**Hand-over note: gas stick for a chip-tool builder**

The customer builds gas boxes for etch and deposition tools. They need a surface-mount integrated gas stick: one complete line for one very pure gas, with components bolted on from above. The gases are nitrogen, argon, oxygen and nitrogen trifluoride. Volume is 1,000 sticks a year.

**What it does**
- Shuts off by hand, with its state visible at a glance.
- Sets delivery pressure up to 6 bar from a supply of up to 9 bar.
- Removes particles of 10 nm and up.
- Shows pressure at the stick and reports it to the tool.
- Meters up to 1.5 standard litres a minute.
- Admits purge nitrogen ahead of the metering. The line is also pumped to vacuum.
- Stops all gas if air or power fails.

**Limits**
- Lane in the box: 34 mm wide, 420 long, 175 high, without cables. Identical sticks stand on both sides.
- 4 kg at most; one fitter places it at arm's length.
- Helium leakage to the room below 1e-9 mbar l/s. Wetted metal Ra 0.25 µm or better.
- Any component must lift straight up, with its neighbours left bolted down, after undoing four screws at most.

**Interfaces**
- 1.125 inch surface mount, two-port W-seal form: 28.6 mm square, ports 20 apart along the flow, M4 bolts 21.8 apart across it. Flow controller ports are 92 apart.
- Supply and purge arrive from above on single W-seal ports. The outlet is 1/4 inch tube, welded.
- Pilot air 4.2 to 6.2 bar, M5 ports.
- 24 V; 9-pin D-sub for the flow controller, M5 round connector for pressure.
- M4 screws from below; the customer drills the deck to our drawing.

**Cost:** works cost under €3,500.

**Our shop:** machining, sheet metal, presses, welding, moulding and clean assembly in house; regular suppliers for castings, forgings, springs, extrusions, surface treatment, rubber and electronics.

The designer's answer:

**What the lane and the gas demand**

The lane is narrow and fairly high, so components have to grow upward. The pressure transducer is 119.5 mm high. Laid along the line it would add about 90 mm to the stick's 381, well over the 420 allowed. The regulator, filter and transducer therefore each stand on one 30 mm station.

I design for 10 bar against the 9 bar supply, and for vacuum. Rubber lets helium through, so no rubber touches the gas. Seals to the room are metal rings, clamped metal foils, welds or brazed joints.

The order is manual valve, regulator, filter, transducer, block valve, flow controller, outlet valve and joint block for the tube.

**Small blocks on a light plate**

One long 316L manifold could carry everything. But one bad hole would scrap it, and every new line would need a new manifold. I use eight blocks instead, 28.6 wide and 15 high, each with two 3.5 mm holes that meet in a V. Six are 20 long. Two are 24 long, with ports 14 apart: the flow controller's body reaches 6.5 beyond its port and the neighbouring body 4.3, so at 10 apart they would collide.

Two 3 mm dowels and two sunk M4 screws hold each block to a plate of 381 x 30 x 10. In steel the plate's 111 cm³ would add 0.6 kg and take the stick from 3.5 to about 4.1 kg. It is aluminium 6061.

**Seals that open and close often**

Each port has a 0.2 high bead on its floor. Two counterbores of 1 mm and a 0.3 retainer leave 2.3 mm for a gasket of 2.1, so each bead sinks 0.1 into it. After that the faces land on the retainer, which carries outside loads.

At 3 N m an M4 bolt pulls about 3 / (0.2 x 0.004) = 3.75 kN, so a pair gives 7.5 kN. At 427 MPa plus torsion, the bolts must be class 80, which isn't specified yet. I estimate 5 kN for the beads, still to be tested. The gaskets are annealed 316L, at 130 HV. Beads as soft as that could leak nitrogen trifluoride, so machining burnishes each bead to 300 HV after cutting it, and checks the hardness on a sectioned port from each batch. The flow sensor's plate gets its two beads burnished only after the capillary is brazed in, since that heat would soften them again. The spring-steel retainer holds its gasket, so the two are handled as one.

**One valve, four times**

Cost decides here: all four shut-off valves share one bowl, PCTFE seat, pair of 0.1 mm diaphragms, clamp ring, button and closing spring. The diaphragm is clamped at its rim, so there is no stem packing to leak. Stroke is 0.35.

The spring shuts the valve with 310 N. Gas at 10 bar and the dome push back with an estimated 105 N.

Air must lift 340 N of spring and about 70 N of seal drag at 4.2 bar. A single piston would need 32 mm of diameter for the spring alone; with a cylinder wall of 2.75 round it, that is wider than the lane. Two pistons of 23 mm give only 313 N. Three, stacked on hollow 6 mm rods, give (3 x 387 − 28) mm² x 0.42 = 476 N.

For the manual valve, a screw pressing directly on the seat would lose load as the plastic creeps. Here the same spring shuts it and the stem only lifts. A quarter turn of the M12 x 1.75 thread gives 0.44 mm: 0.35 of stroke and 0.09 of free run. The open handle lies along the stick.

**Letting purge nitrogen in**

With two separate valves, purge would need a cross passage and a special base block. One block valve body carries both valves instead. They feed a common outlet passage, and purge enters by a port on top.

**Regulating and filtering**

A 0.2 foil closes the regulator. Its effective area is at most π/12 x (21² + 21 x 11 + 11²) = 208 mm², so 6 bar needs up to 125 N, and about 10 N more opens the poppet. The range spring has about 25 N/mm and gives 143 N with the knob fully in and the poppet open. The poppet is C-22, with its own 6 N spring.

The filter is a bought sintered element, 10 x 48, welded at its foot so that nothing passes round it. Its can has a 1 mm wall, which sees 1 MPa x 10 / 1 = 10 MPa.

**Metering two litres through a hair-thin tube**

Full flow is set at 2 litres a minute. A 0.175 gap, 12 long, round a 10 mm laminar element passes about 250 times as much as a capillary of 0.3 bore and 42 length (πDh³/12L against πd⁴/128L). The sensor therefore sees 8 cm³ a minute.

The control valve's plunger hangs in two flat guide springs and rubs nowhere. It lifts 0.2 off a 0.8 orifice. A 0.4 web, backed by the pole, keeps the coil side dry. The board stands upright under an extruded cover.

**Where expensive steel stops**

Wetted bodies are 316L, electropolished. Most dry pieces are 304, 17-4PH, aluminium or brass, which also serves the cost aim.

At this volume bodies are milled or turned from bar; a casting could open pores into the gas. Every passage must be reachable by a straight drill, with welded plugs where a drill came in from the end. In the regulator and the filter, the slanted 3 mm passages start on 3.5 spot faces. Retainers run to 15,000 a year and are stamped, with the bolt holes as pilots. The valves' diaphragms are blanked and crowned. The cover is sawn from extruded tube.

**Bought in**

Screws, dowels, O-rings, filter element, pressure cell, display, coil, connectors and breather are bought. One air elbow is fitted, on the outlet valve; the other two actuators offer bare M5 ports.

**Putting it together**

1. Press the dowels into the plate and screw down the blocks.
2. Snap gaskets into retainers and lay them on the ports.
3. Build each component on the bench, with the welds to its body first.
4. Lower the components and tighten crosswise to 3 N m. The short bolts come in from the sides, under the actuators. The flow controller goes on last.
5. Test with helium.

**Check against the brief**

- Lane: met, at 30 wide, 381 long and 156 high over the D-sub, within 34, 420 and 175.
- Mass: met, about 3.5 kg of 4.
- Supply of 9 bar: the filter can's 10 MPa is far below 316L's yield of about 170; the foils are to be proof-tested.
- Delivery to 6 bar: to be tested; 143 N against about 135 N plus the foil's stiffness, still to be worked out. The range spring may have to be stiffer.
- Flow of 1.5 l/min: 2 of nitrogen by calculation; to be tested in calibration. Missed for nitrogen trifluoride: 2 x 0.48 (its usual conversion factor) = 0.96, so it needs a laminar element with a wider gap.
- Particles: met by the element's 3 nm rating against 10.
- Pressure shown and reported: met, by display and connector.
- Manual state visible: met, as the shut handle lies across the stick.
- Purge and vacuum: purge port met; vacuum tightness to be tested.
- Gas stops without air: met by springs on all three air valves (310 N against about 105 + 70). Without power alone: a spring shuts the control valve, whose tightness is to be tested. We ask the customer to let his pilot valves vent then too.
- Leakage and Ra: to be tested.
- Gases: 316L and PCTFE suit all four; the 301 diaphragms are to be tested in nitrogen trifluoride, and cleaning for oxygen is still to be specified.
- Four screws at most: missed by the block valve, which needs the two screws of the customer's purge connection undone as well; met for the others. A purge port underneath would need two more screws too, so we ask the customer: will six do here?
- Straight up: missed by the filter. The transducer's fittings overhang its flange, so it rises 78 mm and then leaves sideways, with the signal cables in its way unplugged, also those of the sticks that it passes over. The connector and breather must move to the transducer's top face, beside a smaller display. We still have to find a display that leaves them room on a face of 27 mm, and a way to plug the connector's leads into the board once the cap is screwed on.
- Interfaces: met, with ports 20 and 92 apart, bolts 21.8, a 6.4 tube socket and M4 holes below. The deck drawing is still due.
- Cost: not costed; to be summed from times and quotes against €3,500. Shared valve parts, common blocks and dry pieces in cheaper metals serve it.

Weak spots:
- Burnishing the beads is new to our shop. Whether it reaches 300 HV on a bead 0.2 wide is to be tested on sample ports.
- The 301 diaphragms resist corrosion less well than a cobalt or nickel alloy would; a test in nitrogen trifluoride must decide on the change.
- At 4.2 bar the actuators have only about 66 N in hand. Seal drag must be measured, and the O-rings' squeeze cut if needed.
- Most of the short bolts need a ball-end key.
- The tool must never open process and purge together. Process gas could then enter the purge nitrogen, so one 5/3 pilot valve, vented in its middle position, must feed both actuators: it can give air to only one. It sits in the customer's box, so he has to agree. The model below still lacks the transducer's new top and the wider laminar gap. That holds up its release, as do the burnishing test and his answers on the pilot valves and the six screws.

design.py (build123d, millimetres) builds the pieces and their assembly, and ends with product, the parts list, where each made piece names the folder of its shop programs. Its other words: bodies: what moves as one, the first standing still; joins: how the copies of a body hold; joints: a tree, each at 0 in the pose drawn; holds_by: the pair that keeps a setting, or hand, or load; stops: copies that meet at the end of a range; followers: pushed along until they touch; springs: their two ends; order: each copy with the way it comes from, and how far; show: about six seconds of the product at work; stands: false if it is held, hung or bolted down; mounted: what a wall, door or bench holds; bends: pressed aside as the other moves; part_of: the larger machine; in_place: wound, tied or threaded where it sits; yearly: how many are made in a year; spec: the ratings, loads, sizes and flows of such a product; harnesses: wires and cables with their ends, holds and runs, cut to length. Part 1 of 3:

FILE: design.py
"""Surface-mount integrated gas stick, 1.125 inch platform with W-seals. Gas runs toward +x."""
from collections import namedtuple
from math import radians, tan

from build123d import *


UP, DOWN, LEFT, RIGHT, FRONT, BACK = (0, 0, 1), (0, 0, -1), (-1, 0, 0), (1, 0, 0), (0, -1, 0), (0, 1, 0)
ON_BASE = (Align.CENTER, Align.CENTER, Align.MIN)
PITCHES = {3: 0.5, 4: 0.7, 5: 0.8, 12: 1.75, 26: 0.75}  # every other thread has the fine pitch
FINE, RELIEF, EDGE, PLAY, DRILL_ANGLE = 1, 1.5, 0.3, 0.06, 140

# Surface mount 1.125, in its two-port W-seal form: each port lies between two M4 bolts, as on an MFC down port
WIDTH, FLANGE_T, STATION, PORT_X, BOLT_Y, BOLT, BOLT_HOLE = 28.6, 6.5, 30, 10, 10.9, 4, 4.5
SEAL_D, SEAL_DEPTH, PORT_D, PORT_DEPTH = 7.8, 1, 4.6, 2
BEAD_D, BEAD_W, BEAD_H, BEAD_FLANK = 5.8, 0.2, 0.2, 0.6  # the W-seal bead on each port's floor; its burnishing to 300 HV is left out
PASSAGE, SLANT_D, SIDE_PASSAGE, SLANT_Z, SPOT_DEPTH = 4, 3.5, 3, 1.3, 2
LEAK_D, LEAK_Y = 2, -5.4
LEAK_GROOVE = 1, 0.3  # lets test helium in at each seal
RETAINER_W, RETAINER_T, RETAINER_R, WINDOW, WINDOW_R = 9, 0.3, 2, (7, 15.6), 0.8
FINGER_W, FINGER_ROOT, BARB_D, BARB_CIRCLE = 0.55, 0.15, 0.7, 8.1
GASKET_D, GASKET_T, GASKET_ROOT, GASKET_GROOVE, BITE = 7.7, 2.1, 7.3, 0.6, 0.03

# Base
PLATE_W, PLATE_T, PLATE_END = 30, 10, 10
BLOCK_H, BLOCK_END, BLOCK_SPAN, LONG_SPAN, FIXING_Y, FIXING_D, FIXING_DEPTH = 15, 5, 10, 14, 6.8, 7.5, 6.5
VEE_Z, BOLT_DEPTH, MOUNT, MOUNT_Y, MOUNT_DEPTH = 4.5, 7.5, 4, 10, 6.5
PIN_D, PIN_L, PIN_FIT, DOWELS, DOWEL_OUT = 3, 8, 0.03, ((-6, 5), (6, -5)), 3  # two dowels set each block's ports at their pitch
DECK = PLATE_T + BLOCK_H + RETAINER_T
TWIN_SPAN, MFC_SPAN = 81, 92
MANUAL_X, REGULATOR_X, FILTER_X, GAUGE_X, TWIN_X = (i * STATION for i in range(5))
TWIN_OUT = TWIN_SPAN - PORT_X
MFC_X = TWIN_X + TWIN_OUT + LONG_SPAN + MFC_SPAN / 2
OUTLET_X = MFC_X + MFC_SPAN / 2 + LONG_SPAN + PORT_X
INLET_X, JOINT_X = MANUAL_X - PORT_X - BLOCK_SPAN, OUTLET_X + PORT_X + BLOCK_SPAN
PLATE_FROM, PLATE_TO = INLET_X - PLATE_END, JOINT_X + PLATE_END
BLOCKS_X = [x - STATION / 2 for x in (MANUAL_X, REGULATOR_X, FILTER_X, GAUGE_X, TWIN_X, OUTLET_X + STATION)]
LONG_BLOCKS_X = [MFC_X + s * (MFC_SPAN + LONG_SPAN) / 2 for s in (-1, 1)]
JOINT_L, JOINT_H, JOINT_BOSS, JOINT_Z = 9.4, 14, 14.4, 9
TUBE_SOCKET, SOCKET_DEPTH = 6.4, 2  # weld socket for 1/4 inch tube

# Valve bodies
BODY_D, BODY_H, WAIST, WAIST_TOP = 26, 33.5, 14.4, 23
TWIN_H, TWIN_BOWLS, PURGE_X, NOTCH_R, MFC_H = 28, (1, 30), 55, 4.3, 25
MEET_Z, GALLERY_D, GALLERY_Z, PURGE_Z, PLUG_D, PLUG_L = 16, 4.5, 6, 13.5, 6, 1.5
# The bowl of every valve, from the body's top face
BOWL, BOWL_THREAD, LEDGE, CHAMBER_D, FLOOR, SIDE_X = 20, -6.3, -8, 17.2, -9.5, 5.8
SEAT_D, SEAT_Z, SEAT_H, SEAT_GRIP, SEAT_FOOT, LAND_D, STAKE = 7, -11, 3.2, 0.06, 1.3, 6.2, 0.2
# The seat stands above the ledge and the button is crowned, so the dome is never flattened: it bears 600 MPa at most, from vacuum to 10 bar
DIAPHRAGM_D, DIAPHRAGM_T, DOME, DOME_SHARE, STROKE = 18.8, 0.1, 0.5, 0.95, 0.35
RING_H, RING_RELIEF, BUTTON_D, BUTTON_H, BUTTON_CROWN = 2.6, 0.8, 8, 4, 60
RING_Z, BUTTON_Z, HEX_Z = LEDGE + 2 * DIAPHRAGM_T, LEDGE + 2 * DIAPHRAGM_T + DOME, 0.7
SPIGOT_Z, BUTTON_TOP = RING_Z + RING_H, BUTTON_Z + BUTTON_H
Coil = namedtuple("Coil", "wire outer coils free fitted")
CLOSING_SPRING = Coil(2.5, 14, 3, 19.2, 15.3)  # 340 N open, 310 N shut; 10 bar and the dome push back with 105 N

# Manual valve, from the body's top face; it stands open, with the spring drawn up by the stem
NUT_AF, NUT_D, NUT_TOP, NECK_D, COLLAR_D, COLLAR_Z, COLLAR_TOP = 24, 27.5, 8, 17, 26.5, 16.5, 34.5
HANDLE_Z, FOOT_W, FOOT_H, BLADE_D, BLADE_T, HANDLE_H = 35.3, 12, 2.2, 24.5, 8, 19.5
TURN, STEM_THREAD, STEM_Z, STEM_THREAD_Z, STEM_D, TANG_D, TANG_L, TANG_GRIP = 90, 12, 13, 18, 8, 5, 12, 0.06
POST_D, POST_TOP, PIN_Z, PIN_OUT, ARC_R, ARC_TOP, COLLAR_SCREW_Z, GRUB, GRUB_L = 15, 25.5, 28.5, 5.8, 5.9, 31, 21, 4, 5
SPRING_ROOM, SPRING_GUIDE, PUSH_T, PUSH_BORE, LIFT_SCREW, LIFT_SCREW_Z, LIFT_SCREW_L = 14.4, 8.6, 2, 5.8, 3, 10, 10

# Air actuator, from the body's top face; normally closed, it stands lifted, with pilot air on
CAN_D, CAN_AF, CAN_HEX_TOP, CAN_Z, CAN_TOP, AIR_PORT, SPANNER_D, SPANNER_Y, SPANNER_DEPTH = 28.5, 25, 4.7, 5.1, 43.5, 5, 5, 9.5, 3
# Three pistons stand on each other and lift 475 N at 4.2 bar; their greased O-rings are squeezed 13% and drag with about 70 N
CAN_THREAD, BORE, BASE_THREAD_Z, BASE_TOP, STAGE, WALL_D, WALL_T, LEAD_IN = 26, 23, 5.9, 9, 6.4, 25.1, 2, 0.4
PISTON_T, PISTON_GAP, ROD_D, ROD_END, AIR_D, VENT_D, SLOT_W, FEED_L, FEED_DEPTH = 3.5, 0.7, 6, 2.5, 2, 1.2, 1.5, 10, 0.8
VENT, FEED = (((-length / 2, 0), (length / 2, 0)) for length in (CAN_D, FEED_L))
BASE_FLOOR = BASE_TOP - STAGE + WALL_T
LOWER_Z, MIDDLE_Z, UPPER_Z = PISTONS_Z = [BASE_FLOOR + PISTON_GAP + i * STAGE for i in range(3)]
CEILING = UPPER_Z + PISTON_T + CLOSING_SPRING.fitted
ROD_TOP = CEILING + ROD_END
ELBOW_GAP, ELBOW_WASHER = 0.5, 0.6
Seal = namedtuple("Seal", "bore cord root width")
PISTON_SEAL, ROD_SEAL = Seal(20, 1.5, 20.4, 1.9), Seal(4.2, 1, 4.26, 1.3)
ROD_SEALS_Z = [z + 1.2 for z in (0, BASE_TOP, BASE_TOP + STAGE, CEILING)]

# Regulator, from the flange's underside; it stands shut by its outlet pressure, with the knob two turns in
REG_NECK, SKIRT_Z, SHOULDER_Z, REG_AF, REG_HEX_D, REG_TOP, REG_TWIST = 20, 29.7, 71.5, 17, 19.5, 92, 15
KNOB_D, KNOB_Z, KNOB_STEP, CROWN_D, KNOB_TOP, CAP_D = 25.5, 88.5, 112, 24.5, 119.5, 20.5
REG_HEAD_Z, REG_H, REG_CHAMBER, RIM_D, RIM_H, REG_SEAT_Z, POCKET_D, POCKET_Z, RISER_X, RISER_Z = 30.5, 39, 23, 24.2, 0.3, 35, 6, 24, 7, 6
BOSS_FLAT, BOSS_CROWN = 7, 32  # the diaphragm wraps on this radius
LIFT, TIP_GAP, RISE = 0.25, 0.05, 0.1  # the poppet's lift, its gap under the diaphragm, and how far the diaphragm may rise
POPPET_D, POPPET_STEM, POPPET_AF, POPPET_GUIDE, TAIL_D, TAIL_L = 5, 2.4, 3.2, 2, 3, 2
POPPET_SPRING = Coil(0.6, 5.4, 5, 11, 8)  # shuts with 6 N
FOIL_D, FOIL_T, REG_RING_BORE, REG_RING_H, BOSS_D, DISC_D, DISC_T, GUIDE_D, GUIDE_H = 24.8, 0.2, 21, 2, 11, 22, 2, 10.5, 3
CASE_D, CASE_TOP, SCREW_D, SCREW_NUT_TOP, TURNS_OUT, TURNS_IN, STOP_D, STOP_H, PAD_D, PAD_T = 18, 68, 8, 80, 2, 4, 11, 2, 16, 2.5
DRIVE_AF, DRIVE_D, DRIVE_L, KNOB_BORE, WELL_D, CAP_T, CAP_SPIGOT, PRY_D, PRY_GAP = 6, 6.7, 8, 21, 14, 2, 2.5, 3, 0.6
PRY_NOTCH = (0, CAP_D / 2), (0, CAP_D / 2 + PRY_D)
REG_RING_TOP, DRIVE_Z, STOP_Z = REG_H + FOIL_T + REG_RING_H, REG_TOP + TURNS_IN * FINE, CASE_TOP - TURNS_OUT * FINE - STOP_H
REG_FLOOR, POPPET_Z, DIP = REG_SEAT_Z + FLOOR - SEAT_Z, POCKET_Z + POPPET_SPRING.fitted, TIP_GAP + LIFT
DISC_Z, PAD_Z = REG_RING_TOP + DIP, STOP_Z - PAD_T
RANGE_SPRING = Coil(2, 15, 3, 20.1, PAD_Z - DISC_Z - DISC_T)

# Filter, from the flange's underside
FILTER_D, FILTER_TOP, FILTER_CHAMFER = 22, 74, 2
ARROW, ARROW_TIP, ARROW_W, ARROW_DEPTH = ((-4, 0), (1.5, 1.5), (1.5, -1.5)), (4, 0), 1, 0.2  # the way of the flow
FILTER_BORE, FILTER_LID, CORE_TOP, NIPPLE_H, ELEMENT_D, ELEMENT_BORE, ELEMENT_L = 20, 2.5, 20, 3, 10, 7, 48

# Pressure transducer, from the flange's underside
GAUGE_D, HOUSING_Z, HEAD_Z, CAP_Z, GROOVE_Z, GAUGE_TOP = 27, 25.7, 84.3, 99.7, 112.5, 119.5
HEAD_FLAT, PLUG_Y, PLUG_Z, PLUG_THREAD, DISPLAY_D, DISPLAY_SUNK = 10.2, 4.2, 94, 5, 23, 1.5
PLUG_PITCH, PLUG_REACH = 0.5, 4  # M5 connector, IEC 61076-2-105
SPIGOT_L, NOSE_D, NOSE_TOP, CELL_D, CELL_Z, CELL_H, PEAK_D = 6, 17.5, 38, 15, 34, 9, 5
HEAD_THREAD, HEAD_BORE, HEAD_ROOM, DISPLAY_T, BOARD_T, ROUND_BOARD_D = 24, 14, 20, 6, 1.6, 22.6
CELL_SOCKET, PLUG_SOCKET, DISPLAY_SOCKET = (-6.5, 0), (-1.5, 0), (2.5, 0)  # the cell's is under the board, the others under the head's bore
DISPLAY_PORT, DISPLAY_MOUTH, DISPLAY_PORT_Y = (5, 7.5, 4), (3, 6.1, 3.5), -3  # side-entry JST ZH socket on the display's back
ROUND_BOARD_Z, DISPLAY_Z = HEAD_Z - SPIGOT_L - BOARD_T, GAUGE_TOP - DISPLAY_SUNK - DISPLAY_T

# Mass flow controller, from the middle of its underside; MFC down port, 92 between the ports
MFC_L, COVER_L, COVER_W, COVER_H, COVER_X, COVER_R, SENSOR_X, CONTROL_X = 105, 62, 26, 99, 9.5, 1, -3.5, 27.5
# 9-pin D-sub plug (DE-9, IEC 60807-3): outside of the shell, flange, body behind it, and half the pitch of its jack posts
DSUB_SHELL, DSUB_WALL, DSUB_R, DSUB_FLANGE, DSUB_BODY, JACK_X = (17.7, 9.1, 5.9), 0.4, 2.5, (30.8, 12.5, 0.8), (19.3, 10.7, 6), 12.5
DSUB_PINS = [(2.74 * (k - (count - 1) / 2), y) for count, y in ((5, 1.42), (4, -1.42)) for k in range(count)]  # 1 to 9
CUP_D, CUP_L = 1.6, 3  # its solder cups
JACK, JACK_L, JACK_AF, JACK_H = 3, 5, 4.75, 5  # the posts hold the flange on the lid and take the cable's screws
COVER_WALL, COVER_SCREW_X, LID_T, LID_RIM, LID_R, SHIM = 1.5, 13, 3, 0.8, 1.5, 0.5
BYPASS_Y, BYPASS_Z, BYPASS_D, BYPASS_PLUG, OUTFLOW_D, TAP_X, TAP_D = 2, 9, 10.4, 12, 8.5, 8, 2  # off centre, clear of the leak-test hole
# At 2 standard litres a minute, the gap round the laminar element sends 8 cm3 a minute through the capillary
LAMINAR_D, LAMINAR_GRIP, LAMINAR_L, LAMINAR_NECK, LAMINAR_NECK_L, LAMINAR_FOOT, LAMINAR_HOLE, LAMINAR_CIRCLE = 10, 0.05, 12, 4, 4, 5, 1.5, 6.4
LAMINAR_END = LAMINAR_L + LAMINAR_NECK_L + LAMINAR_FOOT
SENSOR_L, SENSOR_W, SENSOR_T, SENSOR_SCREW_Y, SMALL_SCREW, SMALL_HOLE = 32, 22.9, 7, 7.9, 3, 3.4
CAPILLARY_D, CAPILLARY_WALL, CAPILLARY_Z, CAPILLARY_TOP, CAPILLARY_R, WINDING_D, WINDING_L, WINDING_X = 0.6, 0.15, 2.6, 17, 3, 1.4, 3.5, 2.3
HOOD_FOOT, HOOD_W, HOOD_H, HOOD_POCKET, HOOD_DEPTH, BOARD_SCREW_X, BOARD_SCREW_Z = 3, 8.4, 21, (21, 5), 12, 10, 15.5
LEAD_ROOM, HOOD_ROOF, GROMMET_D, GROMMET_BORE, GROMMET_LIP = 11, 3, 4, 1.5, 0.8  # the windings' leads gather under the hood's roof
BOARD_W, BOARD_H, BOARD_FOOT, BOARD_HOLE = 30, 72, 5, 3.2
SENSOR_SOCKET, COIL_SOCKET, DSUB_SOCKET = (9, 8.5), (-9, 8.5), (-8, 50.5)  # on the board's back, with their mouths up
TRIMMERS_X, TRIMMER_Y, TRIMMER_HOLE = (-9, 0, 9), 8.5, 3  # valve offset, span and zero are set through the lid
BOARD_Z, HOOD_TOP = MFC_H + SENSOR_T + BOARD_SCREW_Z, SENSOR_T + HOOD_H
# Its solenoid valve, from the body's top face
ORIFICE_D, LIP_D, LIP_H, WASHER_T, TUBE_HEAD, TUBE_AF, COIL_Z, TUBE_D, TUBE_BORE, TUBE_TOP, TUBE_FOOT = 0.8, 1.4, 0.4, 0.5, 22, 19, 5, 11.6, 10, 30, 18.6
PLUNGER_D, PLUNGER_COLLAR, PLUNGER_TOP, PLUNGER_POCKET, COIL_TOP, STUD, STUD_L, PILLAR_D, PILLAR_AF = 9.4, 11, 16, (4.5, 8), 34, 5, 7, 16, 13
PILLAR_SHANK, COIL_BUSH_D, COIL_BUSH_L, COIL_BUSH_Z, TIE_Z = 10, 3.5, 0.5, 31.5, 50  # the coil's leads leave its side, under the spanner's way
TRAVEL, WEB = 0.2, 0.4  # the tube's non-magnetic web is the plunger's stop, and keeps it off the pole
# Two guide springs stiffen by 16 N/mm, and the coil's pull by 4 at the seat and 11 at the stop, so the lift follows the current
LEAF_SEAT, LEAF_T, LEAF_R, LEAF_W, LEAF_SLIT, LEAF_BRIDGE, SPACER_BORE, SPACER_H, SPACER_GRIP = 16, 0.2, 6.3, 0.8, 0.4, 18, 14.4, 4, 0.04
SPACERS_Z = [LEDGE + WASHER_T + 0.2 + i * (SPACER_H + LEAF_T) for i in range(2)]
LEAVES_Z = [z + SPACER_H for z in SPACERS_Z]
WEB_Z = PLUNGER_TOP + TRAVEL
PLUNGER_SPRING = Coil(0.4, 4, 7, 10.8, PLUNGER_POCKET[1] + TRAVEL)  # shuts with 1.8 N; 75 mA lift it, and 100 mA open it fully
LID_Z, CUPS_Z = COVER_H - LID_T, COVER_H - DSUB_BODY[2] - CUP_L
PILLAR_TOP = LID_Z - SHIM

# Holes: kind is drill (pointed), flat, seal (flat, with a bead), ream, mill, tap (depth of the thread) or thread (in a bore that is there)
Bore = namedtuple("Bore", "at way d depth kind lead", defaults=["drill", None])


def pitch(d):
    return PITCHES.get(d, FINE)


def point(d):
    """Height of a drill's point."""
    return d / 2 / tan(radians(DRILL_ANGLE / 2))


def port(x, z=0, way=UP, depth=PORT_DEPTH, floor=SEAL_DEPTH):
    """A W-seal port: counterbore with its bead, and bore."""
    return [Bore((x, 0, z), way, SEAL_D, floor, "seal"), Bore((x, 0, z), way, PORT_D, depth)]


def pair(x, z, way, d, depth, kind="drill", y=BOLT_Y):
    return [Bore((x, s * y, z), way, d, depth, kind) for s in (-1, 1)]


def slant(x, to_x, to_z, d=SLANT_D, z=SLANT_Z):
    """A passage drilled aslant from the floor of a port to a little past where it meets the next."""
    run = Vector(to_x - x, 0, to_z - z)
    return Bore((x, 0, z), tuple(run.normalized()), d, run.length + d / 4)


def spotted(passage):
    """A slanted passage, and the spot face in the port's floor on which its drill starts square."""
    return [passage._replace(d=SLANT_D, depth=SPOT_DEPTH, kind="flat"), passage]


def bowl(x, z):
    """The threaded bowl of a valve, with the ledge for the diaphragm and the recess for the seat."""
    steps = (BOWL - FINE, LEDGE), (CHAMBER_D, FLOOR), (SEAT_D, SEAT_Z)
    return [Bore((x, 0, z), DOWN, d, -to, "mill") for d, to in steps] + [Bore((x, 0, z), DOWN, BOWL, -BOWL_THREAD, "thread")]


def block_holes(span):
    holes = pair(0, BLOCK_H, DOWN, FIXING_D, FIXING_DEPTH, "flat", FIXING_Y) + pair(0, BLOCK_H, DOWN, BOLT_HOLE, BLOCK_H, y=FIXING_Y)
    for x in (-span / 2, span / 2):
        holes += port(x, BLOCK_H, DOWN) + pair(x, BLOCK_H, DOWN, BOLT, BOLT_DEPTH, "tap") + [slant(x, 0, VEE_Z, z=BLOCK_H - SLANT_Z)]
    return holes + [Bore((x, y, 0), UP, PIN_D + PIN_FIT, DOWEL_OUT + 1.5, "ream") for x, y in DOWELS]


def gallery(x, z, to_x):
    """A passage drilled in from the outlet end, with the recess for its welded plug."""
    return [Bore((x, 0, z), LEFT, PLUG_D, PLUG_L, "flat"), Bore((x, 0, z), LEFT, GALLERY_D, x - to_x + 1)]


PLATE_HOLES = [h for x in BLOCKS_X + LONG_BLOCKS_X for h in pair(x, PLATE_T, DOWN, BOLT, PLATE_T + 2, "tap", FIXING_Y)]
PLATE_HOLES += [h for x in (MANUAL_X, TWIN_X + STATION, OUTLET_X) for h in pair(x, 0, UP, MOUNT, MOUNT_DEPTH, "tap", MOUNT_Y)]  # to the gas box
PLATE_DOWELS = [(x + dx, y) for x in BLOCKS_X + LONG_BLOCKS_X for dx, y in DOWELS]
PLATE_HOLES += [Bore((x, y, PLATE_T), DOWN, PIN_D - PIN_FIT, PLATE_T + 1, "ream") for x, y in PLATE_DOWELS]
FLANGE_HOLES = [h for x in (-PORT_X, PORT_X) for h in port(x) + pair(x, 0, UP, BOLT_HOLE, FLANGE_T + 0.3)]
JOINT_HOLES = port(0, depth=JOINT_Z + 1) + pair(0, 0, UP, BOLT_HOLE, FLANGE_T + 0.3) + [
    Bore((0, LEAK_Y, 0), UP, LEAK_D, JOINT_H + 0.3), Bore((JOINT_L / 2, 0, JOINT_Z), LEFT, TUBE_SOCKET, SOCKET_DEPTH, "flat"),
    Bore((JOINT_L / 2, 0, JOINT_Z), LEFT, PORT_D, JOINT_L / 2, "flat")]
VALVE_SLANTS = [slant(-PORT_X, 0, MEET_Z), slant(PORT_X, SIDE_X, BODY_H + FLOOR, SIDE_PASSAGE)]
VALVE_RISER = Bore((0, 0, BODY_H), DOWN, PASSAGE, BODY_H - MEET_Z + 1)
TWIN_FROM, TWIN_TO = -WIDTH / 2, TWIN_OUT + WIDTH / 2 - PORT_X
TWIN_NOTCHES = (-PORT_X, FLANGE_T), (TWIN_OUT, MFC_H)
TWIN_PLUG, *TWIN_DEEP = gallery(TWIN_TO, GALLERY_Z, TWIN_BOWLS[0])
TWIN_HOLES = [*port(-PORT_X), *pair(-PORT_X, 0, UP, BOLT_HOLE, FLANGE_T + 0.3),
              *port(TWIN_OUT, depth=GALLERY_Z + 1), *pair(TWIN_OUT, 0, UP, BOLT_HOLE, MFC_H + 0.3),
              *[h for x in TWIN_BOWLS for h in bowl(x, TWIN_H) + [Bore((x, 0, TWIN_H), DOWN, PASSAGE, TWIN_H - GALLERY_Z + 1)]],
              slant(-PORT_X, TWIN_BOWLS[0] - SIDE_X, TWIN_H + FLOOR, SIDE_PASSAGE), TWIN_PLUG,
              *port(PURGE_X, TWIN_H, DOWN, TWIN_H - PURGE_Z + 1), *pair(PURGE_X, TWIN_H, DOWN, BOLT, BOLT_DEPTH, "tap"),
              *gallery(TWIN_TO, PURGE_Z, TWIN_BOWLS[1] + SIDE_X), Bore((TWIN_BOWLS[1] + SIDE_X, 0, TWIN_H), DOWN, SIDE_PASSAGE, TWIN_H - PURGE_Z + 1)]
REGULATOR_HOLES = [slant(-PORT_X, 0, MEET_Z), Bore((0, 0, REG_H), DOWN, PASSAGE, REG_H - MEET_Z + 1),
                   *spotted(slant(PORT_X, RISER_X, RISER_Z, SIDE_PASSAGE)), Bore((RISER_X, 0, REG_H), DOWN, SIDE_PASSAGE, REG_H - RISER_Z)]
FILTER_HOLES = [slant(PORT_X, 0, MEET_Z), Bore((0, 0, CORE_TOP + NIPPLE_H), DOWN, PASSAGE, CORE_TOP + NIPPLE_H - MEET_Z + 1),
                *spotted(slant(-PORT_X, -RISER_X, RISER_Z, SIDE_PASSAGE)), Bore((-RISER_X, 0, CORE_TOP), DOWN, SIDE_PASSAGE, CORE_TOP - RISER_Z)]
GAUGE_HOLES = [slant(-PORT_X, 0, MEET_Z), slant(PORT_X, 0, MEET_Z), Bore((0, 0, NOSE_TOP), DOWN, PEAK_D, NOSE_TOP - MEET_Z)]
SENSOR_SCREWS = [(sx * TAP_X, sy * SENSOR_SCREW_Y) for sx in (-1, 1) for sy in (-1, 1)]
LAMINAR_X, INLET_END = SENSOR_X - LAMINAR_L / 2, (-MFC_L / 2, BYPASS_Y, BYPASS_Z)
SHOULDER_X = LAMINAR_X + LAMINAR_END
OUTFLOW_X = SHOULDER_X + 2
MFC_HOLES = [*[h for x in (-MFC_SPAN / 2, MFC_SPAN / 2) for h in port(x, depth=BYPASS_Z + 1) + pair(x, 0, UP, BOLT_HOLE, MFC_H + 0.3)],
             *[Bore(INLET_END, RIGHT, d, MFC_L / 2 + x, kind) for d, x, kind in (
                 (BYPASS_D, SHOULDER_X - LAMINAR_FOOT, "ream"), (LAMINAR_D, SHOULDER_X, "ream"), (OUTFLOW_D, OUTFLOW_X, "drill"))],
             Bore(INLET_END, RIGHT, BYPASS_PLUG, PLUG_L, "flat"),
             *[h for x in (SENSOR_X - TAP_X, SENSOR_X + TAP_X) for h in port(x, MFC_H, DOWN) + [Bore((x, 0, MFC_H), DOWN, TAP_D, MFC_H - BYPASS_Z - 3)]],
             *[Bore((SENSOR_X + x, y, MFC_H), DOWN, BOLT, BOLT_DEPTH, "tap") for x, y in SENSOR_SCREWS],
             *bowl(CONTROL_X, MFC_H), Bore((CONTROL_X, 0, MFC_H), DOWN, PASSAGE, MFC_H - BYPASS_Z + 1),
             Bore((CONTROL_X + SIDE_X, 0, MFC_H), DOWN, SIDE_PASSAGE, MFC_H - BYPASS_Z + 1), *gallery(MFC_L / 2, BYPASS_Z, CONTROL_X + SIDE_X + 1)]
MFC_DEEP = [Bore((OUTFLOW_X, BYPASS_Y, BYPASS_Z), RIGHT, GALLERY_D, CONTROL_X - OUTFLOW_X),
            *[Bore((x, LEAK_Y, MFC_H), DOWN, LEAK_D, MFC_H + 0.3) for x in (-MFC_SPAN / 2, MFC_SPAN / 2)]]
LAMINAR_HOLES = [Bore(tuple(Vector(LAMINAR_CIRCLE / 2, 0, LAMINAR_END).rotate(Axis.Z, a)), DOWN, LAMINAR_HOLE, LAMINAR_FOOT + 0.3) for a in range(30, 360, 60)]
SENSOR_HOLES = [Bore((x, y, 0), UP, BOLT_HOLE, SENSOR_T + 0.3) for x, y in SENSOR_SCREWS] + [
    h for x in (-TAP_X, TAP_X) for h in port(x, floor=SEAL_DEPTH + RETAINER_T) + [Bore((x, 0, 0), UP, CAPILLARY_D + 0.05, SENSOR_T + 0.3)]]
COVER_THREADS = [Bore((s * COVER_SCREW_X, SENSOR_W / 2, SENSOR_T / 2), FRONT, SMALL_SCREW, 5.5, "tap") for s in (-1, 1)]
COVER_HOLES = [Bore((SENSOR_X - COVER_X + s * COVER_SCREW_X, COVER_W / 2, SENSOR_T / 2), FRONT, SMALL_HOLE, COVER_WALL + 0.3) for s in (-1, 1)]
LID_HOLES = [Bore((SENSOR_X - COVER_X + s * JACK_X, 0, LID_T), DOWN, JACK, LID_T + 1, "tap") for s in (-1, 1)] + [
    Bore((SENSOR_X - COVER_X - x, TRIMMER_Y, LID_T), DOWN, TRIMMER_HOLE, LID_T + 0.3) for x in TRIMMERS_X]
HOOD_HOLES = [Bore((x, y, 0), UP, BOLT_HOLE, HOOD_FOOT + 0.3) for x, y in SENSOR_SCREWS] + [Bore((0, 0, HOOD_H), DOWN, GROMMET_D, HOOD_ROOF + 0.3)] + [
    Bore((s * BOARD_SCREW_X, HOOD_W / 2, BOARD_SCREW_Z), FRONT, SMALL_SCREW, HOOD_W + 1.5, "tap") for s in (-1, 1)]
STEM_HOLES = [Bore((STEM_D / 2, 0, PIN_Z), LEFT, PIN_D - PIN_FIT, STEM_D + 1, "ream")]
COLLAR_HOLES = [Bore((0, COLLAR_D / 2, COLLAR_SCREW_Z), FRONT, GRUB, (COLLAR_D - POST_D) / 2 + 1.5, "tap")]
HANDLE_HOLES = [Bore((0, 0, 0), UP, TANG_D, TANG_L + 1, "flat")]
CYLINDER_HOLES = pair(0, CAN_TOP, DOWN, SPANNER_D, SPANNER_DEPTH, y=SPANNER_Y) + [Bore((0, SPANNER_Y, CAN_TOP), DOWN, VENT_D, CAN_TOP - CEILING + 0.3)]
PISTON_FEED = [Bore((0, ROD_D / 2, BASE_FLOOR), FRONT, VENT_D, ROD_D / 2)]
CASE_VENT = [Bore((0, CAN_D / 2, PAD_Z), FRONT, LEAK_D, (CAN_D - CASE_D) / 2 + 0.5)]
HEAD_HOLES = [Bore((-HEAD_FLAT, y, PLUG_Z), RIGHT, PLUG_THREAD, 7.5, "tap", lead) for y, lead in ((-PLUG_Y, None), (PLUG_Y, PLUG_PITCH))]


def bead(top):
    """The section of a port's bead, from its outer edge down its flank into the bore."""
    r = BEAD_D / 2
    return [(r, top), (r - BEAD_W, top), (r - BEAD_W - BEAD_FLANK, top + BEAD_FLANK)]


def holes(bores):
    """Cuts holes into the part that is being built."""
    for at, way, d, depth, kind, lead in bores:
        floors = [[(d / 2, depth), (0, depth + (kind == "drill") * point(d))]]
        if kind == "tap":
            small, deep = d - (lead or pitch(d)), depth + 2 * (lead or pitch(d))
            floors.append([(small / 2, deep), (0, deep + point(small))])
        if kind == "seal":
            floors = [[(d / 2, depth), (BEAD_D / 2, depth), *bead(depth - BEAD_H), (0, depth - BEAD_H + BEAD_FLANK)]]
        back = 0 if max(map(abs, way)) == 1 else d / 2  # a slanted drill enters through the counterbore
        for floor in floors:
            with BuildSketch(Plane.XZ) as tool:
                Polygon((0, -back), (floor[0][0], -back), *floor, align=None)
            add(Plane(at, z_dir=way) * Rot(0, 0, 50) * Solid.revolve(tool.sketch.face(), 360, Axis.Z), mode=Mode.SUBTRACT)


def turned(z, outside, inside=(), edge=EDGE):
    """Revolves steps of (diameter, top[, chamfer]) that rise from z, and chamfers their outer corners."""
    def corners(steps):
        tops = [z] + [s[1] for s in steps]
        return [(Vector(d / 2, h), c[0] if c else edge) for (d, top, *c), low in zip(steps, tops) for h in (low, top)]

    ring = corners(outside) + corners(inside or [(0, outside[-1][1])])[::-1]
    points = []
    for (a, _), (b, size), (c, _) in zip(ring[-1:] + ring, ring, ring[1:] + ring):
        if b.X > 0 and size and (b - a).cross(c - b).Z > 0:
            size = min(size, 0.45 * (a - b).length, 0.45 * (c - b).length)
            points += [b + (a - b).normalized() * size, b + (c - b).normalized() * size]
        else:
            points.append(b)
    with BuildSketch(Plane.XZ) as section:
        Polygon(*points, align=None)
    revolve(section.sketch, Axis.Z)


def male(d, top):
    """A threaded step, chamfered to its root."""
    return d, top, 0.6 * pitch(d)


def relief(d, top):
    return d - 1.6 * pitch(d), top, 0


def female(d, top):
    return d, top, 0


def core(d, top):
    return d - pitch(d), top, 0


def grooved(d, seal, z, top):
    """A step of diameter d with an O-ring's groove at z."""
    return [(d, z - seal.width / 2, 0.15), (seal.root, z + seal.width / 2), (d, top, 0.15)]


def spigot():
    """The threaded foot that presses the clamp ring into a valve's bowl."""
    return [male(BOWL, HEX_Z - RELIEF), relief(BOWL, HEX_Z)]


def flats(across, low, high, sides=6):
    with BuildSketch(Plane.XY.offset(low)) as waste:
        Circle(across)
        if sides == 6:
            RegularPolygon(across / 2, 6, major_radius=False, mode=Mode.SUBTRACT)
        else:
            Rectangle(3 * across, across, mode=Mode.SUBTRACT)
    extrude(waste.sketch, high - low, mode=Mode.SUBTRACT)


def slot(a, b, width, z, depth):
    """A milled groove from a to b, down from z."""
    with BuildSketch(Plane.XY.offset(z)) as waste:
        SlotCenterPoint((Vector(a) + Vector(b)) / 2, b, width)
    extrude(waste.sketch, depth, dir=DOWN, mode=Mode.SUBTRACT)


def round_off(z, flat, radius, d):
    """Crowns the underside at z, outside a flat."""
    with BuildSketch(Plane.XZ) as waste:
        with Locations((flat / 2, z - 1)):
            Rectangle((d - flat) / 2 + 0.5, 2, align=Align.MIN)
        with Locations((flat / 2, z + radius)):
            Circle(radius, mode=Mode.SUBTRACT)
    revolve(waste.sketch, Axis.Z, mode=Mode.SUBTRACT)


def flange():
    Box(WIDTH, WIDTH, FLANGE_T, align=ON_BASE)


def notches(x, low, high, toward):
    """Room for two bolt heads, open to the sides and to the end."""
    with BuildSketch(Plane.XY.offset(low)) as waste:
        with Locations([(x + toward * NOTCH_R, s * (BOLT_Y + NOTCH_R)) for s in (-1, 1)]):
            RectangleRounded(4 * NOTCH_R, 4 * NOTCH_R, NOTCH_R)
    extrude(waste.sketch, high - low, mode=Mode.SUBTRACT)


def stake(x, floor):
    """A ring punch has driven the edge of the seat's recess in over the seat's foot."""
    r = SEAT_D / 2
    with BuildSketch(Plane.XZ) as lip:
        Polygon((r - STAKE, floor - STAKE), (r + STAKE, floor - STAKE), (r + STAKE, floor), (r - STAKE, floor), align=None)
    with BuildSketch(Plane.XZ) as dent:
        Polygon((r + STAKE / 2, floor), (r + 1.5 * STAKE, floor - STAKE), (r + 2.5 * STAKE, floor), align=None)
    for ring, mode in (lip, Mode.ADD), (dent, Mode.SUBTRACT):
        add(Pos(x, 0) * Solid.revolve(ring.sketch.face(), 360, Axis.Z), mode=mode)


# Base and seals
def make_base_plate():
    with BuildPart() as p:
        with Locations(((PLATE_FROM + PLATE_TO) / 2, 0)):
            Box(PLATE_TO - PLATE_FROM, PLATE_W, PLATE_T, align=ON_BASE)
        holes(PLATE_HOLES)
    return p.part


def leak_grooves(span):
    return [((s * (span / 2 + PORT_D / 2 + 1), 0), (s * (span / 2 + BLOCK_END + 1), 0)) for s in (-1, 1)]


def make_base_block(span=BLOCK_SPAN):
    with BuildPart() as p:
        Box(span + 2 * BLOCK_END, WIDTH, BLOCK_H, align=ON_BASE)
        holes(block_holes(span))
        for ends in leak_grooves(span):
            slot(*ends, LEAK_GROOVE[0], BLOCK_H, LEAK_GROOVE[1])
    return p.part


def make_long_block():
    return make_base_block(LONG_SPAN)


def make_joint_block():
    with BuildPart() as p:
        Box(JOINT_L, WIDTH, FLANGE_T, align=ON_BASE)
        Box(JOINT_L, JOINT_BOSS, JOINT_H, align=ON_BASE)
        chamfer(p.edges().group_by(Axis.Z)[-1], EDGE)
        holes(JOINT_HOLES)
    return p.part


def make_gasket(bitten=True):
    """A flat ring, annealed to 130 HV, with a groove for the retainer; the beads of the two ports bite into it."""
    with BuildPart() as p:
        turned(-GASKET_T / 2, [(GASKET_D, -GASKET_GROOVE / 2, 0), (GASKET_ROOT, GASKET_GROOVE / 2), (GASKET_D, GASKET_T / 2, 0)], [(PORT_D, GASKET_T / 2, 0)])
        chamfer(p.edges().filter_by(GeomType.CIRCLE).filter_by(lambda e: e.radius > BEAD_D / 2 and abs(e.center().Z) > GASKET_GROOVE), 0.15)
        if bitten:
            top = SEAL_DEPTH - BEAD_H + RETAINER_T / 2 + BITE
            with BuildSketch(Plane.XZ):
                Polygon(*bead(top)[::-1], (BEAD_D / 2, top + BEAD_FLANK), align=None)
                mirror(about=Plane.XZ)
            revolve(axis=Axis.Z, mode=Mode.SUBTRACT)
    return p.part


def make_retainer():
    """Three barbs catch in the gasket's groove; two are the tips of spring fingers, and the gaps behind them pass test helium."""
    tip, rail = Vector(SEAL_D / 2 + 2 * FINGER_W, 0).rotate(Axis.Z, 120), WINDOW[0] / 2
    with BuildPart() as p:
        with BuildSketch() as strip:
            RectangleRounded(RETAINER_W, WIDTH, RETAINER_R)
            RectangleRounded(*WINDOW, WINDOW_R, mode=Mode.SUBTRACT)
            Circle(SEAL_D / 2 + FINGER_W)
            fillet(strip.vertices().filter_by(lambda v: 0 < v.X < RETAINER_W / 2 and abs(v.Y) < SEAL_D / 2), FINGER_ROOT)
            Circle(SEAL_D / 2, mode=Mode.SUBTRACT)
            Polygon((0, 0), tip, (-rail, tip.Y), (-rail, -tip.Y), (tip.X, -tip.Y), align=None, mode=Mode.SUBTRACT)
            with PolarLocations(BARB_CIRCLE / 2, 3):
                Circle(BARB_D / 2)
            with GridLocations(0, 2 * BOLT_Y, 1, 2):
                Circle(BOLT_HOLE / 2, mode=Mode.SUBTRACT)
        extrude(amount=RETAINER_T)
    return p.part


def make_plug(d=PLUG_D):  # welded flush
    with BuildPart() as p:
        turned(0, [(d - PLAY, PLUG_L)], edge=0)
    return p.part


def make_bypass_plug():
    return make_plug(BYPASS_PLUG)


# Diaphragm valves
def make_valve_body(staked=True):
    with BuildPart() as p:
        flange()
        turned(0, [(BODY_D, BODY_H)])
        flats(WAIST, FLANGE_T, WAIST_TOP, 2)
        holes(FLANGE_HOLES + bowl(0, BODY_H) + [VALVE_RISER] + VALVE_SLANTS)
        if staked:
            stake(0, BODY_H + FLOOR)
    return p.part


def make_block_valve_body(staked=True):
    with BuildPart() as p:
        with Locations(((TWIN_FROM + TWIN_TO) / 2, 0)):
            Box(TWIN_TO - TWIN_FROM, WIDTH, TWIN_H, align=ON_BASE)
        for (x, z), toward in zip(TWIN_NOTCHES, (-1, 1)):
            notches(x, z, TWIN_H, toward)
        holes(TWIN_HOLES + TWIN_DEEP)
        if staked:
            for x in TWIN_BOWLS:
                stake(x, TWIN_H + FLOOR)
    return p.part


def make_seat():
    with BuildPart() as p:
        turned(0, [(SEAT_D + SEAT_GRIP, SEAT_FOOT, 0.1), (LAND_D, SEAT_H, 0.2)], [(PASSAGE, SEAT_H, 0)])
    return p.part


def crown(z):
    """The diaphragm's face from the axis to the rim: a dome that runs out flat at the ledge."""
    turn = (DOME_SHARE * CHAMBER_D / 2, z + (1 - DOME_SHARE) * DOME)
    with BuildLine() as face:
        dome = TangentArc((0, z + DOME), turn, tangent=(1, 0))
        TangentArc(turn, (CHAMBER_D / 2, z), tangent=dome % 1)
        Line((CHAMBER_D / 2, z), (DIAPHRAGM_D / 2, z))
    return face.line


def make_diaphragm():
    faces = crown(0), crown(DIAPHRAGM_T)
    with BuildPart() as p:
        with BuildSketch(Plane.XZ):
            with BuildLine():
                add(faces)
                for r, z in (0, DOME), (DIAPHRAGM_D / 2, 0):
                    Line((r, z), (r, z + DIAPHRAGM_T))
            make_face()
        revolve(axis=Axis.Z)
    return p.part


def make_clamp_ring():
    with BuildPart() as p:
        turned(0, [(DIAPHRAGM_D, RING_H)], [(CHAMBER_D, RING_RELIEF), (BUTTON_D + 0.1, RING_H)], edge=0.2)
    return p.part


def make_button(crowned=True):  # graded by length on assembly, for the stroke
    with BuildPart() as p:
        turned(0, [(BUTTON_D, BUTTON_H)])
        if crowned:
            round_off(0, 0, BUTTON_CROWN, BUTTON_D)
    return p.part


def make_bonnet():
    with BuildPart() as p:
        turned(SPIGOT_Z, [*spigot(), (NUT_D, NUT_TOP, 0.8), (NECK_D, COLLAR_Z), (POST_D - PLAY, POST_TOP)],
               [(SPRING_ROOM, BUTTON_TOP + PUSH_T + CLOSING_SPRING.fitted), core(STEM_THREAD, STEM_THREAD_Z - 1), female(STEM_THREAD, POST_TOP)])
        flats(NUT_AF, HEX_Z, NUT_TOP)
    return p.part


def make_stem():
    """Its thread, greased with PFPE, lifts the push rod by a screw. The last 18 degrees run free, so that the spring alone loads the seat."""
    tip = LIFT_SCREW_Z + LIFT_SCREW_L
    with BuildPart() as p:
        turned(STEM_Z, [(STEM_D, STEM_THREAD_Z), male(STEM_THREAD, POST_TOP), (STEM_D - PLAY, HANDLE_Z), (TANG_D + TANG_GRIP, HANDLE_Z + TANG_L)],
               [female(LIFT_SCREW, tip + 1), core(LIFT_SCREW, tip + 2.5), (0, HANDLE_Z + TANG_L)])
        holes(STEM_HOLES)
    return p.part


def make_push_rod():  # it doesn't turn with the stem
    top = LIFT_SCREW_Z + PUSH_T
    with BuildPart() as p:
        turned(BUTTON_TOP, [(SPRING_ROOM - 0.1, BUTTON_TOP + PUSH_T), (SPRING_GUIDE, top)], [(PUSH_BORE, LIFT_SCREW_Z, 0), (LIFT_SCREW + 0.1, top, 0)])
    return p.part


def make_collar():
    """Its arc stops the stem's pin both ways; it is turned on the post until the open handle lies along the stick, and locked there."""
    with BuildPart() as p:
        turned(COLLAR_Z, [(COLLAR_D, COLLAR_TOP)], [(POST_D, POST_TOP + 0.5), (STEM_D + 0.5, COLLAR_TOP, 0)])
        with BuildSketch(Plane.XY.offset(POST_TOP)):
            with BuildLine():
                arc = CenterArc((0, 0), ARC_R, 0, -TURN)
                Polyline(arc @ 0, (0, 0), arc @ 1)
            make_face()
            offset(amount=PIN_D / 2)
        extrude(amount=ARC_TOP - POST_TOP, dir=UP, mode=Mode.SUBTRACT)
        holes(COLLAR_HOLES)
    return p.part


def make_handle():
    with BuildPart() as p:
        turned(0, [(COLLAR_D, FOOT_H), (BLADE_D, HANDLE_H)], edge=0)
        for width, low, high in (FOOT_W, 0, FOOT_H), (BLADE_T, FOOT_H, HANDLE_H):
            with Locations([(0, s * (width + COLLAR_D) / 2, low) for s in (-1, 1)]):
                Box(COLLAR_D, COLLAR_D, high - low, align=ON_BASE, mode=Mode.SUBTRACT)
        holes(HANDLE_HOLES)
    return p.part


def vent(top):
    """A notch across a rim lets the room over a piston breathe, up the cylinder's wall."""
    slot(*VENT, SLOT_W, top, LEAD_IN)


def piston(z):
    return grooved(BORE - 2 * PLAY, PISTON_SEAL, z + PISTON_T / 2, z + PISTON_T)


def rod(seal, top):
    return grooved(ROD_D - PLAY, ROD_SEAL, ROD_SEALS_Z[seal], top)


def feed(z):
    """A groove in a piston's underside lets the air out of the hollow rod that it stands on."""
    slot(*FEED, SLOT_W, z + FEED_DEPTH, FEED_DEPTH)


def make_actuator_base():
    with BuildPart() as p:
        turned(SPIGOT_Z, [*spigot(), (CAN_D, CAN_HEX_TOP), relief(CAN_THREAD, BASE_THREAD_Z), male(CAN_THREAD, BASE_TOP)],
               [(BUTTON_D + 0.5, BUTTON_TOP + 0.7, 0), (ROD_D, BASE_FLOOR), (BORE, BASE_TOP, LEAD_IN)])
        flats(CAN_AF, HEX_Z, CAN_HEX_TOP)
        vent(BASE_TOP)
    return p.part


def make_cylinder():
    with BuildPart() as p:
        turned(CAN_Z, [(CAN_D, CAN_TOP, 0.5)], [female(CAN_THREAD, BASE_TOP + 0.8), core(CAN_THREAD, BASE_TOP + 2 * STAGE), (BORE, CEILING),
                                                (ROD_D, ROD_TOP + 0.2), female(AIR_PORT, CAN_TOP)])
        holes(CYLINDER_HOLES)
    return p.part


def make_lower_piston():
    with BuildPart() as p:
        turned(BUTTON_TOP, [*rod(0, LOWER_Z), *piston(LOWER_Z), *rod(1, MIDDLE_Z)], [(0, BASE_FLOOR - 0.9), (AIR_D, MIDDLE_Z, 0)])
        holes(PISTON_FEED)
    return p.part


def make_middle_piston():
    with BuildPart() as p:
        turned(MIDDLE_Z, [*piston(MIDDLE_Z), *rod(2, UPPER_Z)], [(AIR_D, UPPER_Z, 0)])
        feed(MIDDLE_Z)
    return p.part


def make_upper_piston():
    """Its hub guides the spring, and stops the lift on the cylinder's ceiling."""
    with BuildPart() as p:
        turned(UPPER_Z, [*piston(UPPER_Z), (SPRING_GUIDE, CEILING), *rod(3, ROD_TOP)], [(AIR_D, ROD_TOP, 0)])
        feed(UPPER_Z)
    return p.part


def make_partition():
    """A cup in which the next piston runs; the cylinder clamps two on the base."""
    with BuildPart() as p:
        turned(0, [(WALL_D, STAGE, 0.15)], [(ROD_D, WALL_T), (BORE, STAGE, LEAD_IN)])
        vent(STAGE)
    return p.part


def make_spring(coil):  # the room that its coils take
    with BuildPart() as p:
        turned(0, [(coil.outer, coil.fitted)], [(coil.outer - 2 * coil.wire, coil.fitted)], edge=0)
    return p.part


def make_closing_spring():
    return make_spring(CLOSING_SPRING)


# Regulator
def make_regulator_body(staked=True):
    """The diaphragm seals on its narrow rim."""
    with BuildPart() as p:
        flange()
        turned(0, [(REG_NECK, REG_HEAD_Z), male(CAN_THREAD, REG_H - RIM_H), (RIM_D, REG_H, 0)],
               [(0, POCKET_Z), (POCKET_D, REG_SEAT_Z, 0), (SEAT_D, REG_FLOOR, 0), (REG_CHAMBER, REG_H, 0.15)])
        holes(FLANGE_HOLES + REGULATOR_HOLES)
        if staked:
            stake(0, REG_FLOOR)
    return p.part

def make_poppet():
    """Its cone shuts on the lower edge of the seat's bore; gas passes the flats of its guide."""
    rim, root = (REG_SEAT_Z + (PASSAGE - d) / 2 for d in (POPPET_D, POPPET_STEM))
    with BuildPart() as p:
        turned(POPPET_Z - TAIL_L, [(TAIL_D, POPPET_Z), (POCKET_D - 0.1, POPPET_Z + POPPET_GUIDE, 0), (POPPET_D, rim, 0), (POPPET_STEM, REG_H - TIP_GAP)])
        with Locations((0, 0, rim)):
            Cone(POPPET_D / 2, POPPET_STEM / 2, root - rim, align=ON_BASE)
        flats(POPPET_AF, POPPET_Z, POPPET_Z + POPPET_GUIDE, 2)
    return p.part


def make_poppet_spring():
    return make_spring(POPPET_SPRING)


def make_regulator_diaphragm():
    with BuildPart() as p:
        Cylinder(FOIL_D / 2, FOIL_T, align=ON_BASE)
    return p.part


def make_regulator_ring():
    with BuildPart() as p:
        turned(0, [(FOIL_D, REG_RING_H)], [(REG_RING_BORE, REG_RING_H)], edge=0.15)
    return p.part


def make_diaphragm_plate(crowned=True):
    """It lies on the diaphragm; its rim lands on the ring at full opening, and on the bonnet when the outlet is over its setting."""
    with BuildPart() as p:
        turned(REG_H + FOIL_T, [(BOSS_D, DISC_Z, 0), (DISC_D, DISC_Z + DISC_T, 0.15), (GUIDE_D, DISC_Z + DISC_T + GUIDE_H)])
        if crowned:
            round_off(REG_H + FOIL_T, BOSS_FLAT, BOSS_CROWN, BOSS_D)
    return p.part


def make_range_spring():
    return make_spring(RANGE_SPRING)


def make_spring_button():
    with BuildPart() as p:
        turned(PAD_Z - GUIDE_H, [(GUIDE_D, PAD_Z), (PAD_D, PAD_Z + PAD_T + 1)], [(0, PAD_Z + PAD_T), (STOP_D + 0.2, PAD_Z + PAD_T + 1, 0)])
    return p.part


def make_adjusting_stem():
    top = DRIVE_Z + DRIVE_L - 0.3
    with BuildPart() as p:
        turned(STOP_Z, [(STOP_D, STOP_Z + STOP_H), relief(SCREW_D, STOP_Z + STOP_H + 2), (SCREW_D, DRIVE_Z), (DRIVE_D, top)],
               [(0, top - 9), core(BOLT, top - 7.5), female(BOLT, top)])
        flats(DRIVE_AF - PLAY, DRIVE_Z, top)
    return p.part


def make_regulator_bonnet():
    with BuildPart() as p:
        turned(SKIRT_Z, [(CAN_D, SHOULDER_Z, 0.5), (REG_HEX_D, REG_TOP)],
               [female(CAN_THREAD, REG_H + 0.8), core(CAN_THREAD, REG_RING_TOP), (DISC_D + 0.3, DISC_Z + DISC_T + RISE, 0.15), (CASE_D, CASE_TOP),
                female(SCREW_D, SCREW_NUT_TOP), (SCREW_D + 0.5, REG_TOP, 0)])
        flats(REG_AF, SHOULDER_Z, REG_TOP)
        holes(CASE_VENT)
    return p.part


def make_knob():
    with BuildPart() as p:
        turned(KNOB_Z, [(KNOB_D, KNOB_STEP), (CROWN_D, KNOB_TOP)],
               [(KNOB_BORE, DRIVE_Z), (DRIVE_AF, DRIVE_Z + DRIVE_L, 0), (WELL_D, KNOB_TOP - CAP_T), (CAP_D, KNOB_TOP, 0)])
        with BuildSketch(Plane.XY.offset(DRIVE_Z)):
            RegularPolygon(DRIVE_AF / 2, 6, major_radius=False)
        extrude(amount=DRIVE_L, mode=Mode.SUBTRACT)
    return p.part


def make_knob_cap():
    """It hides the knob's screw. Its hollow spigot is knurled, and a blade gets under its rim at the notch."""
    floor = KNOB_TOP - CAP_T
    with BuildPart() as p:
        turned(floor - CAP_SPIGOT, [(WELL_D + 0.1, floor), (WELL_D + 2, floor + PRY_GAP, 0), (CAP_D - 0.2, KNOB_TOP, 0)], [(WELL_D - 3, floor, 0), (0, KNOB_TOP)])
        slot(*PRY_NOTCH, PRY_D, KNOB_TOP, CAP_T)
    return p.part


# Filter
def make_filter_base():
    with BuildPart() as p:
        flange()
        turned(0, [(FILTER_D, CORE_TOP, 0), (ELEMENT_BORE - 0.1, CORE_TOP + NIPPLE_H)])
        holes(FLANGE_HOLES + FILTER_HOLES)
    return p.part


def make_filter_can():
    """Butt-welded right through to the base and polished flush, so that no crevice is left."""
    with BuildPart() as p:
        turned(CORE_TOP, [(FILTER_D, FILTER_TOP)], [(FILTER_BORE, FILTER_TOP - FILTER_LID), (0, FILTER_TOP)], edge=0)
        chamfer(p.edges().sort_by(Axis.Z)[-1], FILTER_CHAMFER)
        for end in ARROW:
            slot(end, ARROW_TIP, ARROW_W, FILTER_TOP, ARROW_DEPTH)
    return p.part


# Pressure transducer
def make_transducer_base():
    with BuildPart() as p:
        flange()
        turned(0, [(GAUGE_D, HOUSING_Z), relief(BOWL, HOUSING_Z + RELIEF), male(BOWL, HOUSING_Z + SPIGOT_L), (NOSE_D, NOSE_TOP, 0)],
               [(0, CELL_Z), (CELL_D, NOSE_TOP, 0)])
        for s in (-1, 1):
            notches(s * PORT_X, FLANGE_T, HOUSING_Z, s)
        holes(FLANGE_HOLES + GAUGE_HOLES)
    return p.part


def make_transducer_housing():
    with BuildPart() as p:
        turned(HOUSING_Z, [(GAUGE_D, HEAD_Z)], [female(BOWL, HOUSING_Z + SPIGOT_L + 1.5), core(BOWL, ROUND_BOARD_Z),
                                                core(HEAD_THREAD, HEAD_Z - SPIGOT_L), female(HEAD_THREAD, HEAD_Z)])
    return p.part


def make_transducer_head():
    with BuildPart() as p:
        turned(HEAD_Z - SPIGOT_L, [male(HEAD_THREAD, HEAD_Z - RELIEF), relief(HEAD_THREAD, HEAD_Z), (GAUGE_D, CAP_Z), relief(BOWL, CAP_Z + RELIEF),
                                   male(BOWL, CAP_Z + SPIGOT_L)],
               [(HEAD_ROOM, HEAD_Z), (HEAD_BORE, CAP_Z + SPIGOT_L)])
        with Locations((-HEAD_FLAT, 0, HEAD_Z)):
            Box(GAUGE_D, GAUGE_D, CAP_Z - HEAD_Z, align=(Align.MAX, Align.CENTER, Align.MIN), mode=Mode.SUBTRACT)
        holes(HEAD_HOLES)
    return p.part


def make_transducer_cap():
    with BuildPart() as p:
        turned(CAP_Z, [(GAUGE_D, GROOVE_Z - 0.6), (GAUGE_D - 1.6, GROOVE_Z + 0.6), (GAUGE_D, GAUGE_TOP)],
               [female(BOWL, CAP_Z + SPIGOT_L + 1.5), core(BOWL, GAUGE_TOP - DISPLAY_SUNK - DISPLAY_T), (DISPLAY_D, GAUGE_TOP)])
    return p.part


def make_transducer_board():
    with BuildPart() as p:
        Cylinder(ROUND_BOARD_D / 2, BOARD_T, align=ON_BASE)
    return p.part


# Mass flow controller
def make_mfc_body(staked=True):
    with BuildPart() as p:
        Box(MFC_L, WIDTH, MFC_H, align=ON_BASE)
        holes(MFC_HOLES + MFC_DEEP)
        if staked:
            stake(CONTROL_X, MFC_H + FLOOR)
    return p.part


def make_laminar_element():
    with BuildPart() as p:
        turned(0, [(LAMINAR_D + LAMINAR_GRIP, LAMINAR_L), (LAMINAR_NECK, LAMINAR_L + LAMINAR_NECK_L), (LAMINAR_D + LAMINAR_GRIP, LAMINAR_END, 0.6)])
        holes(LAMINAR_HOLES)
    return p.part


def make_sensor_plate():
    with BuildPart() as p:
        Box(SENSOR_L, SENSOR_W, SENSOR_T, align=ON_BASE)
        holes(SENSOR_HOLES + COVER_THREADS)
    return p.part


def make_capillary():
    with BuildPart() as p:
        with BuildLine(Plane.XZ):
            FilletPolyline((-TAP_X, CAPILLARY_Z), (-TAP_X, CAPILLARY_TOP), (TAP_X, CAPILLARY_TOP), (TAP_X, CAPILLARY_Z), radius=CAPILLARY_R)
        with BuildSketch(Plane((-TAP_X, 0, CAPILLARY_Z))):
            Circle(CAPILLARY_D / 2)
            Circle(CAPILLARY_D / 2 - CAPILLARY_WALL, mode=Mode.SUBTRACT)
        sweep()
    return p.part
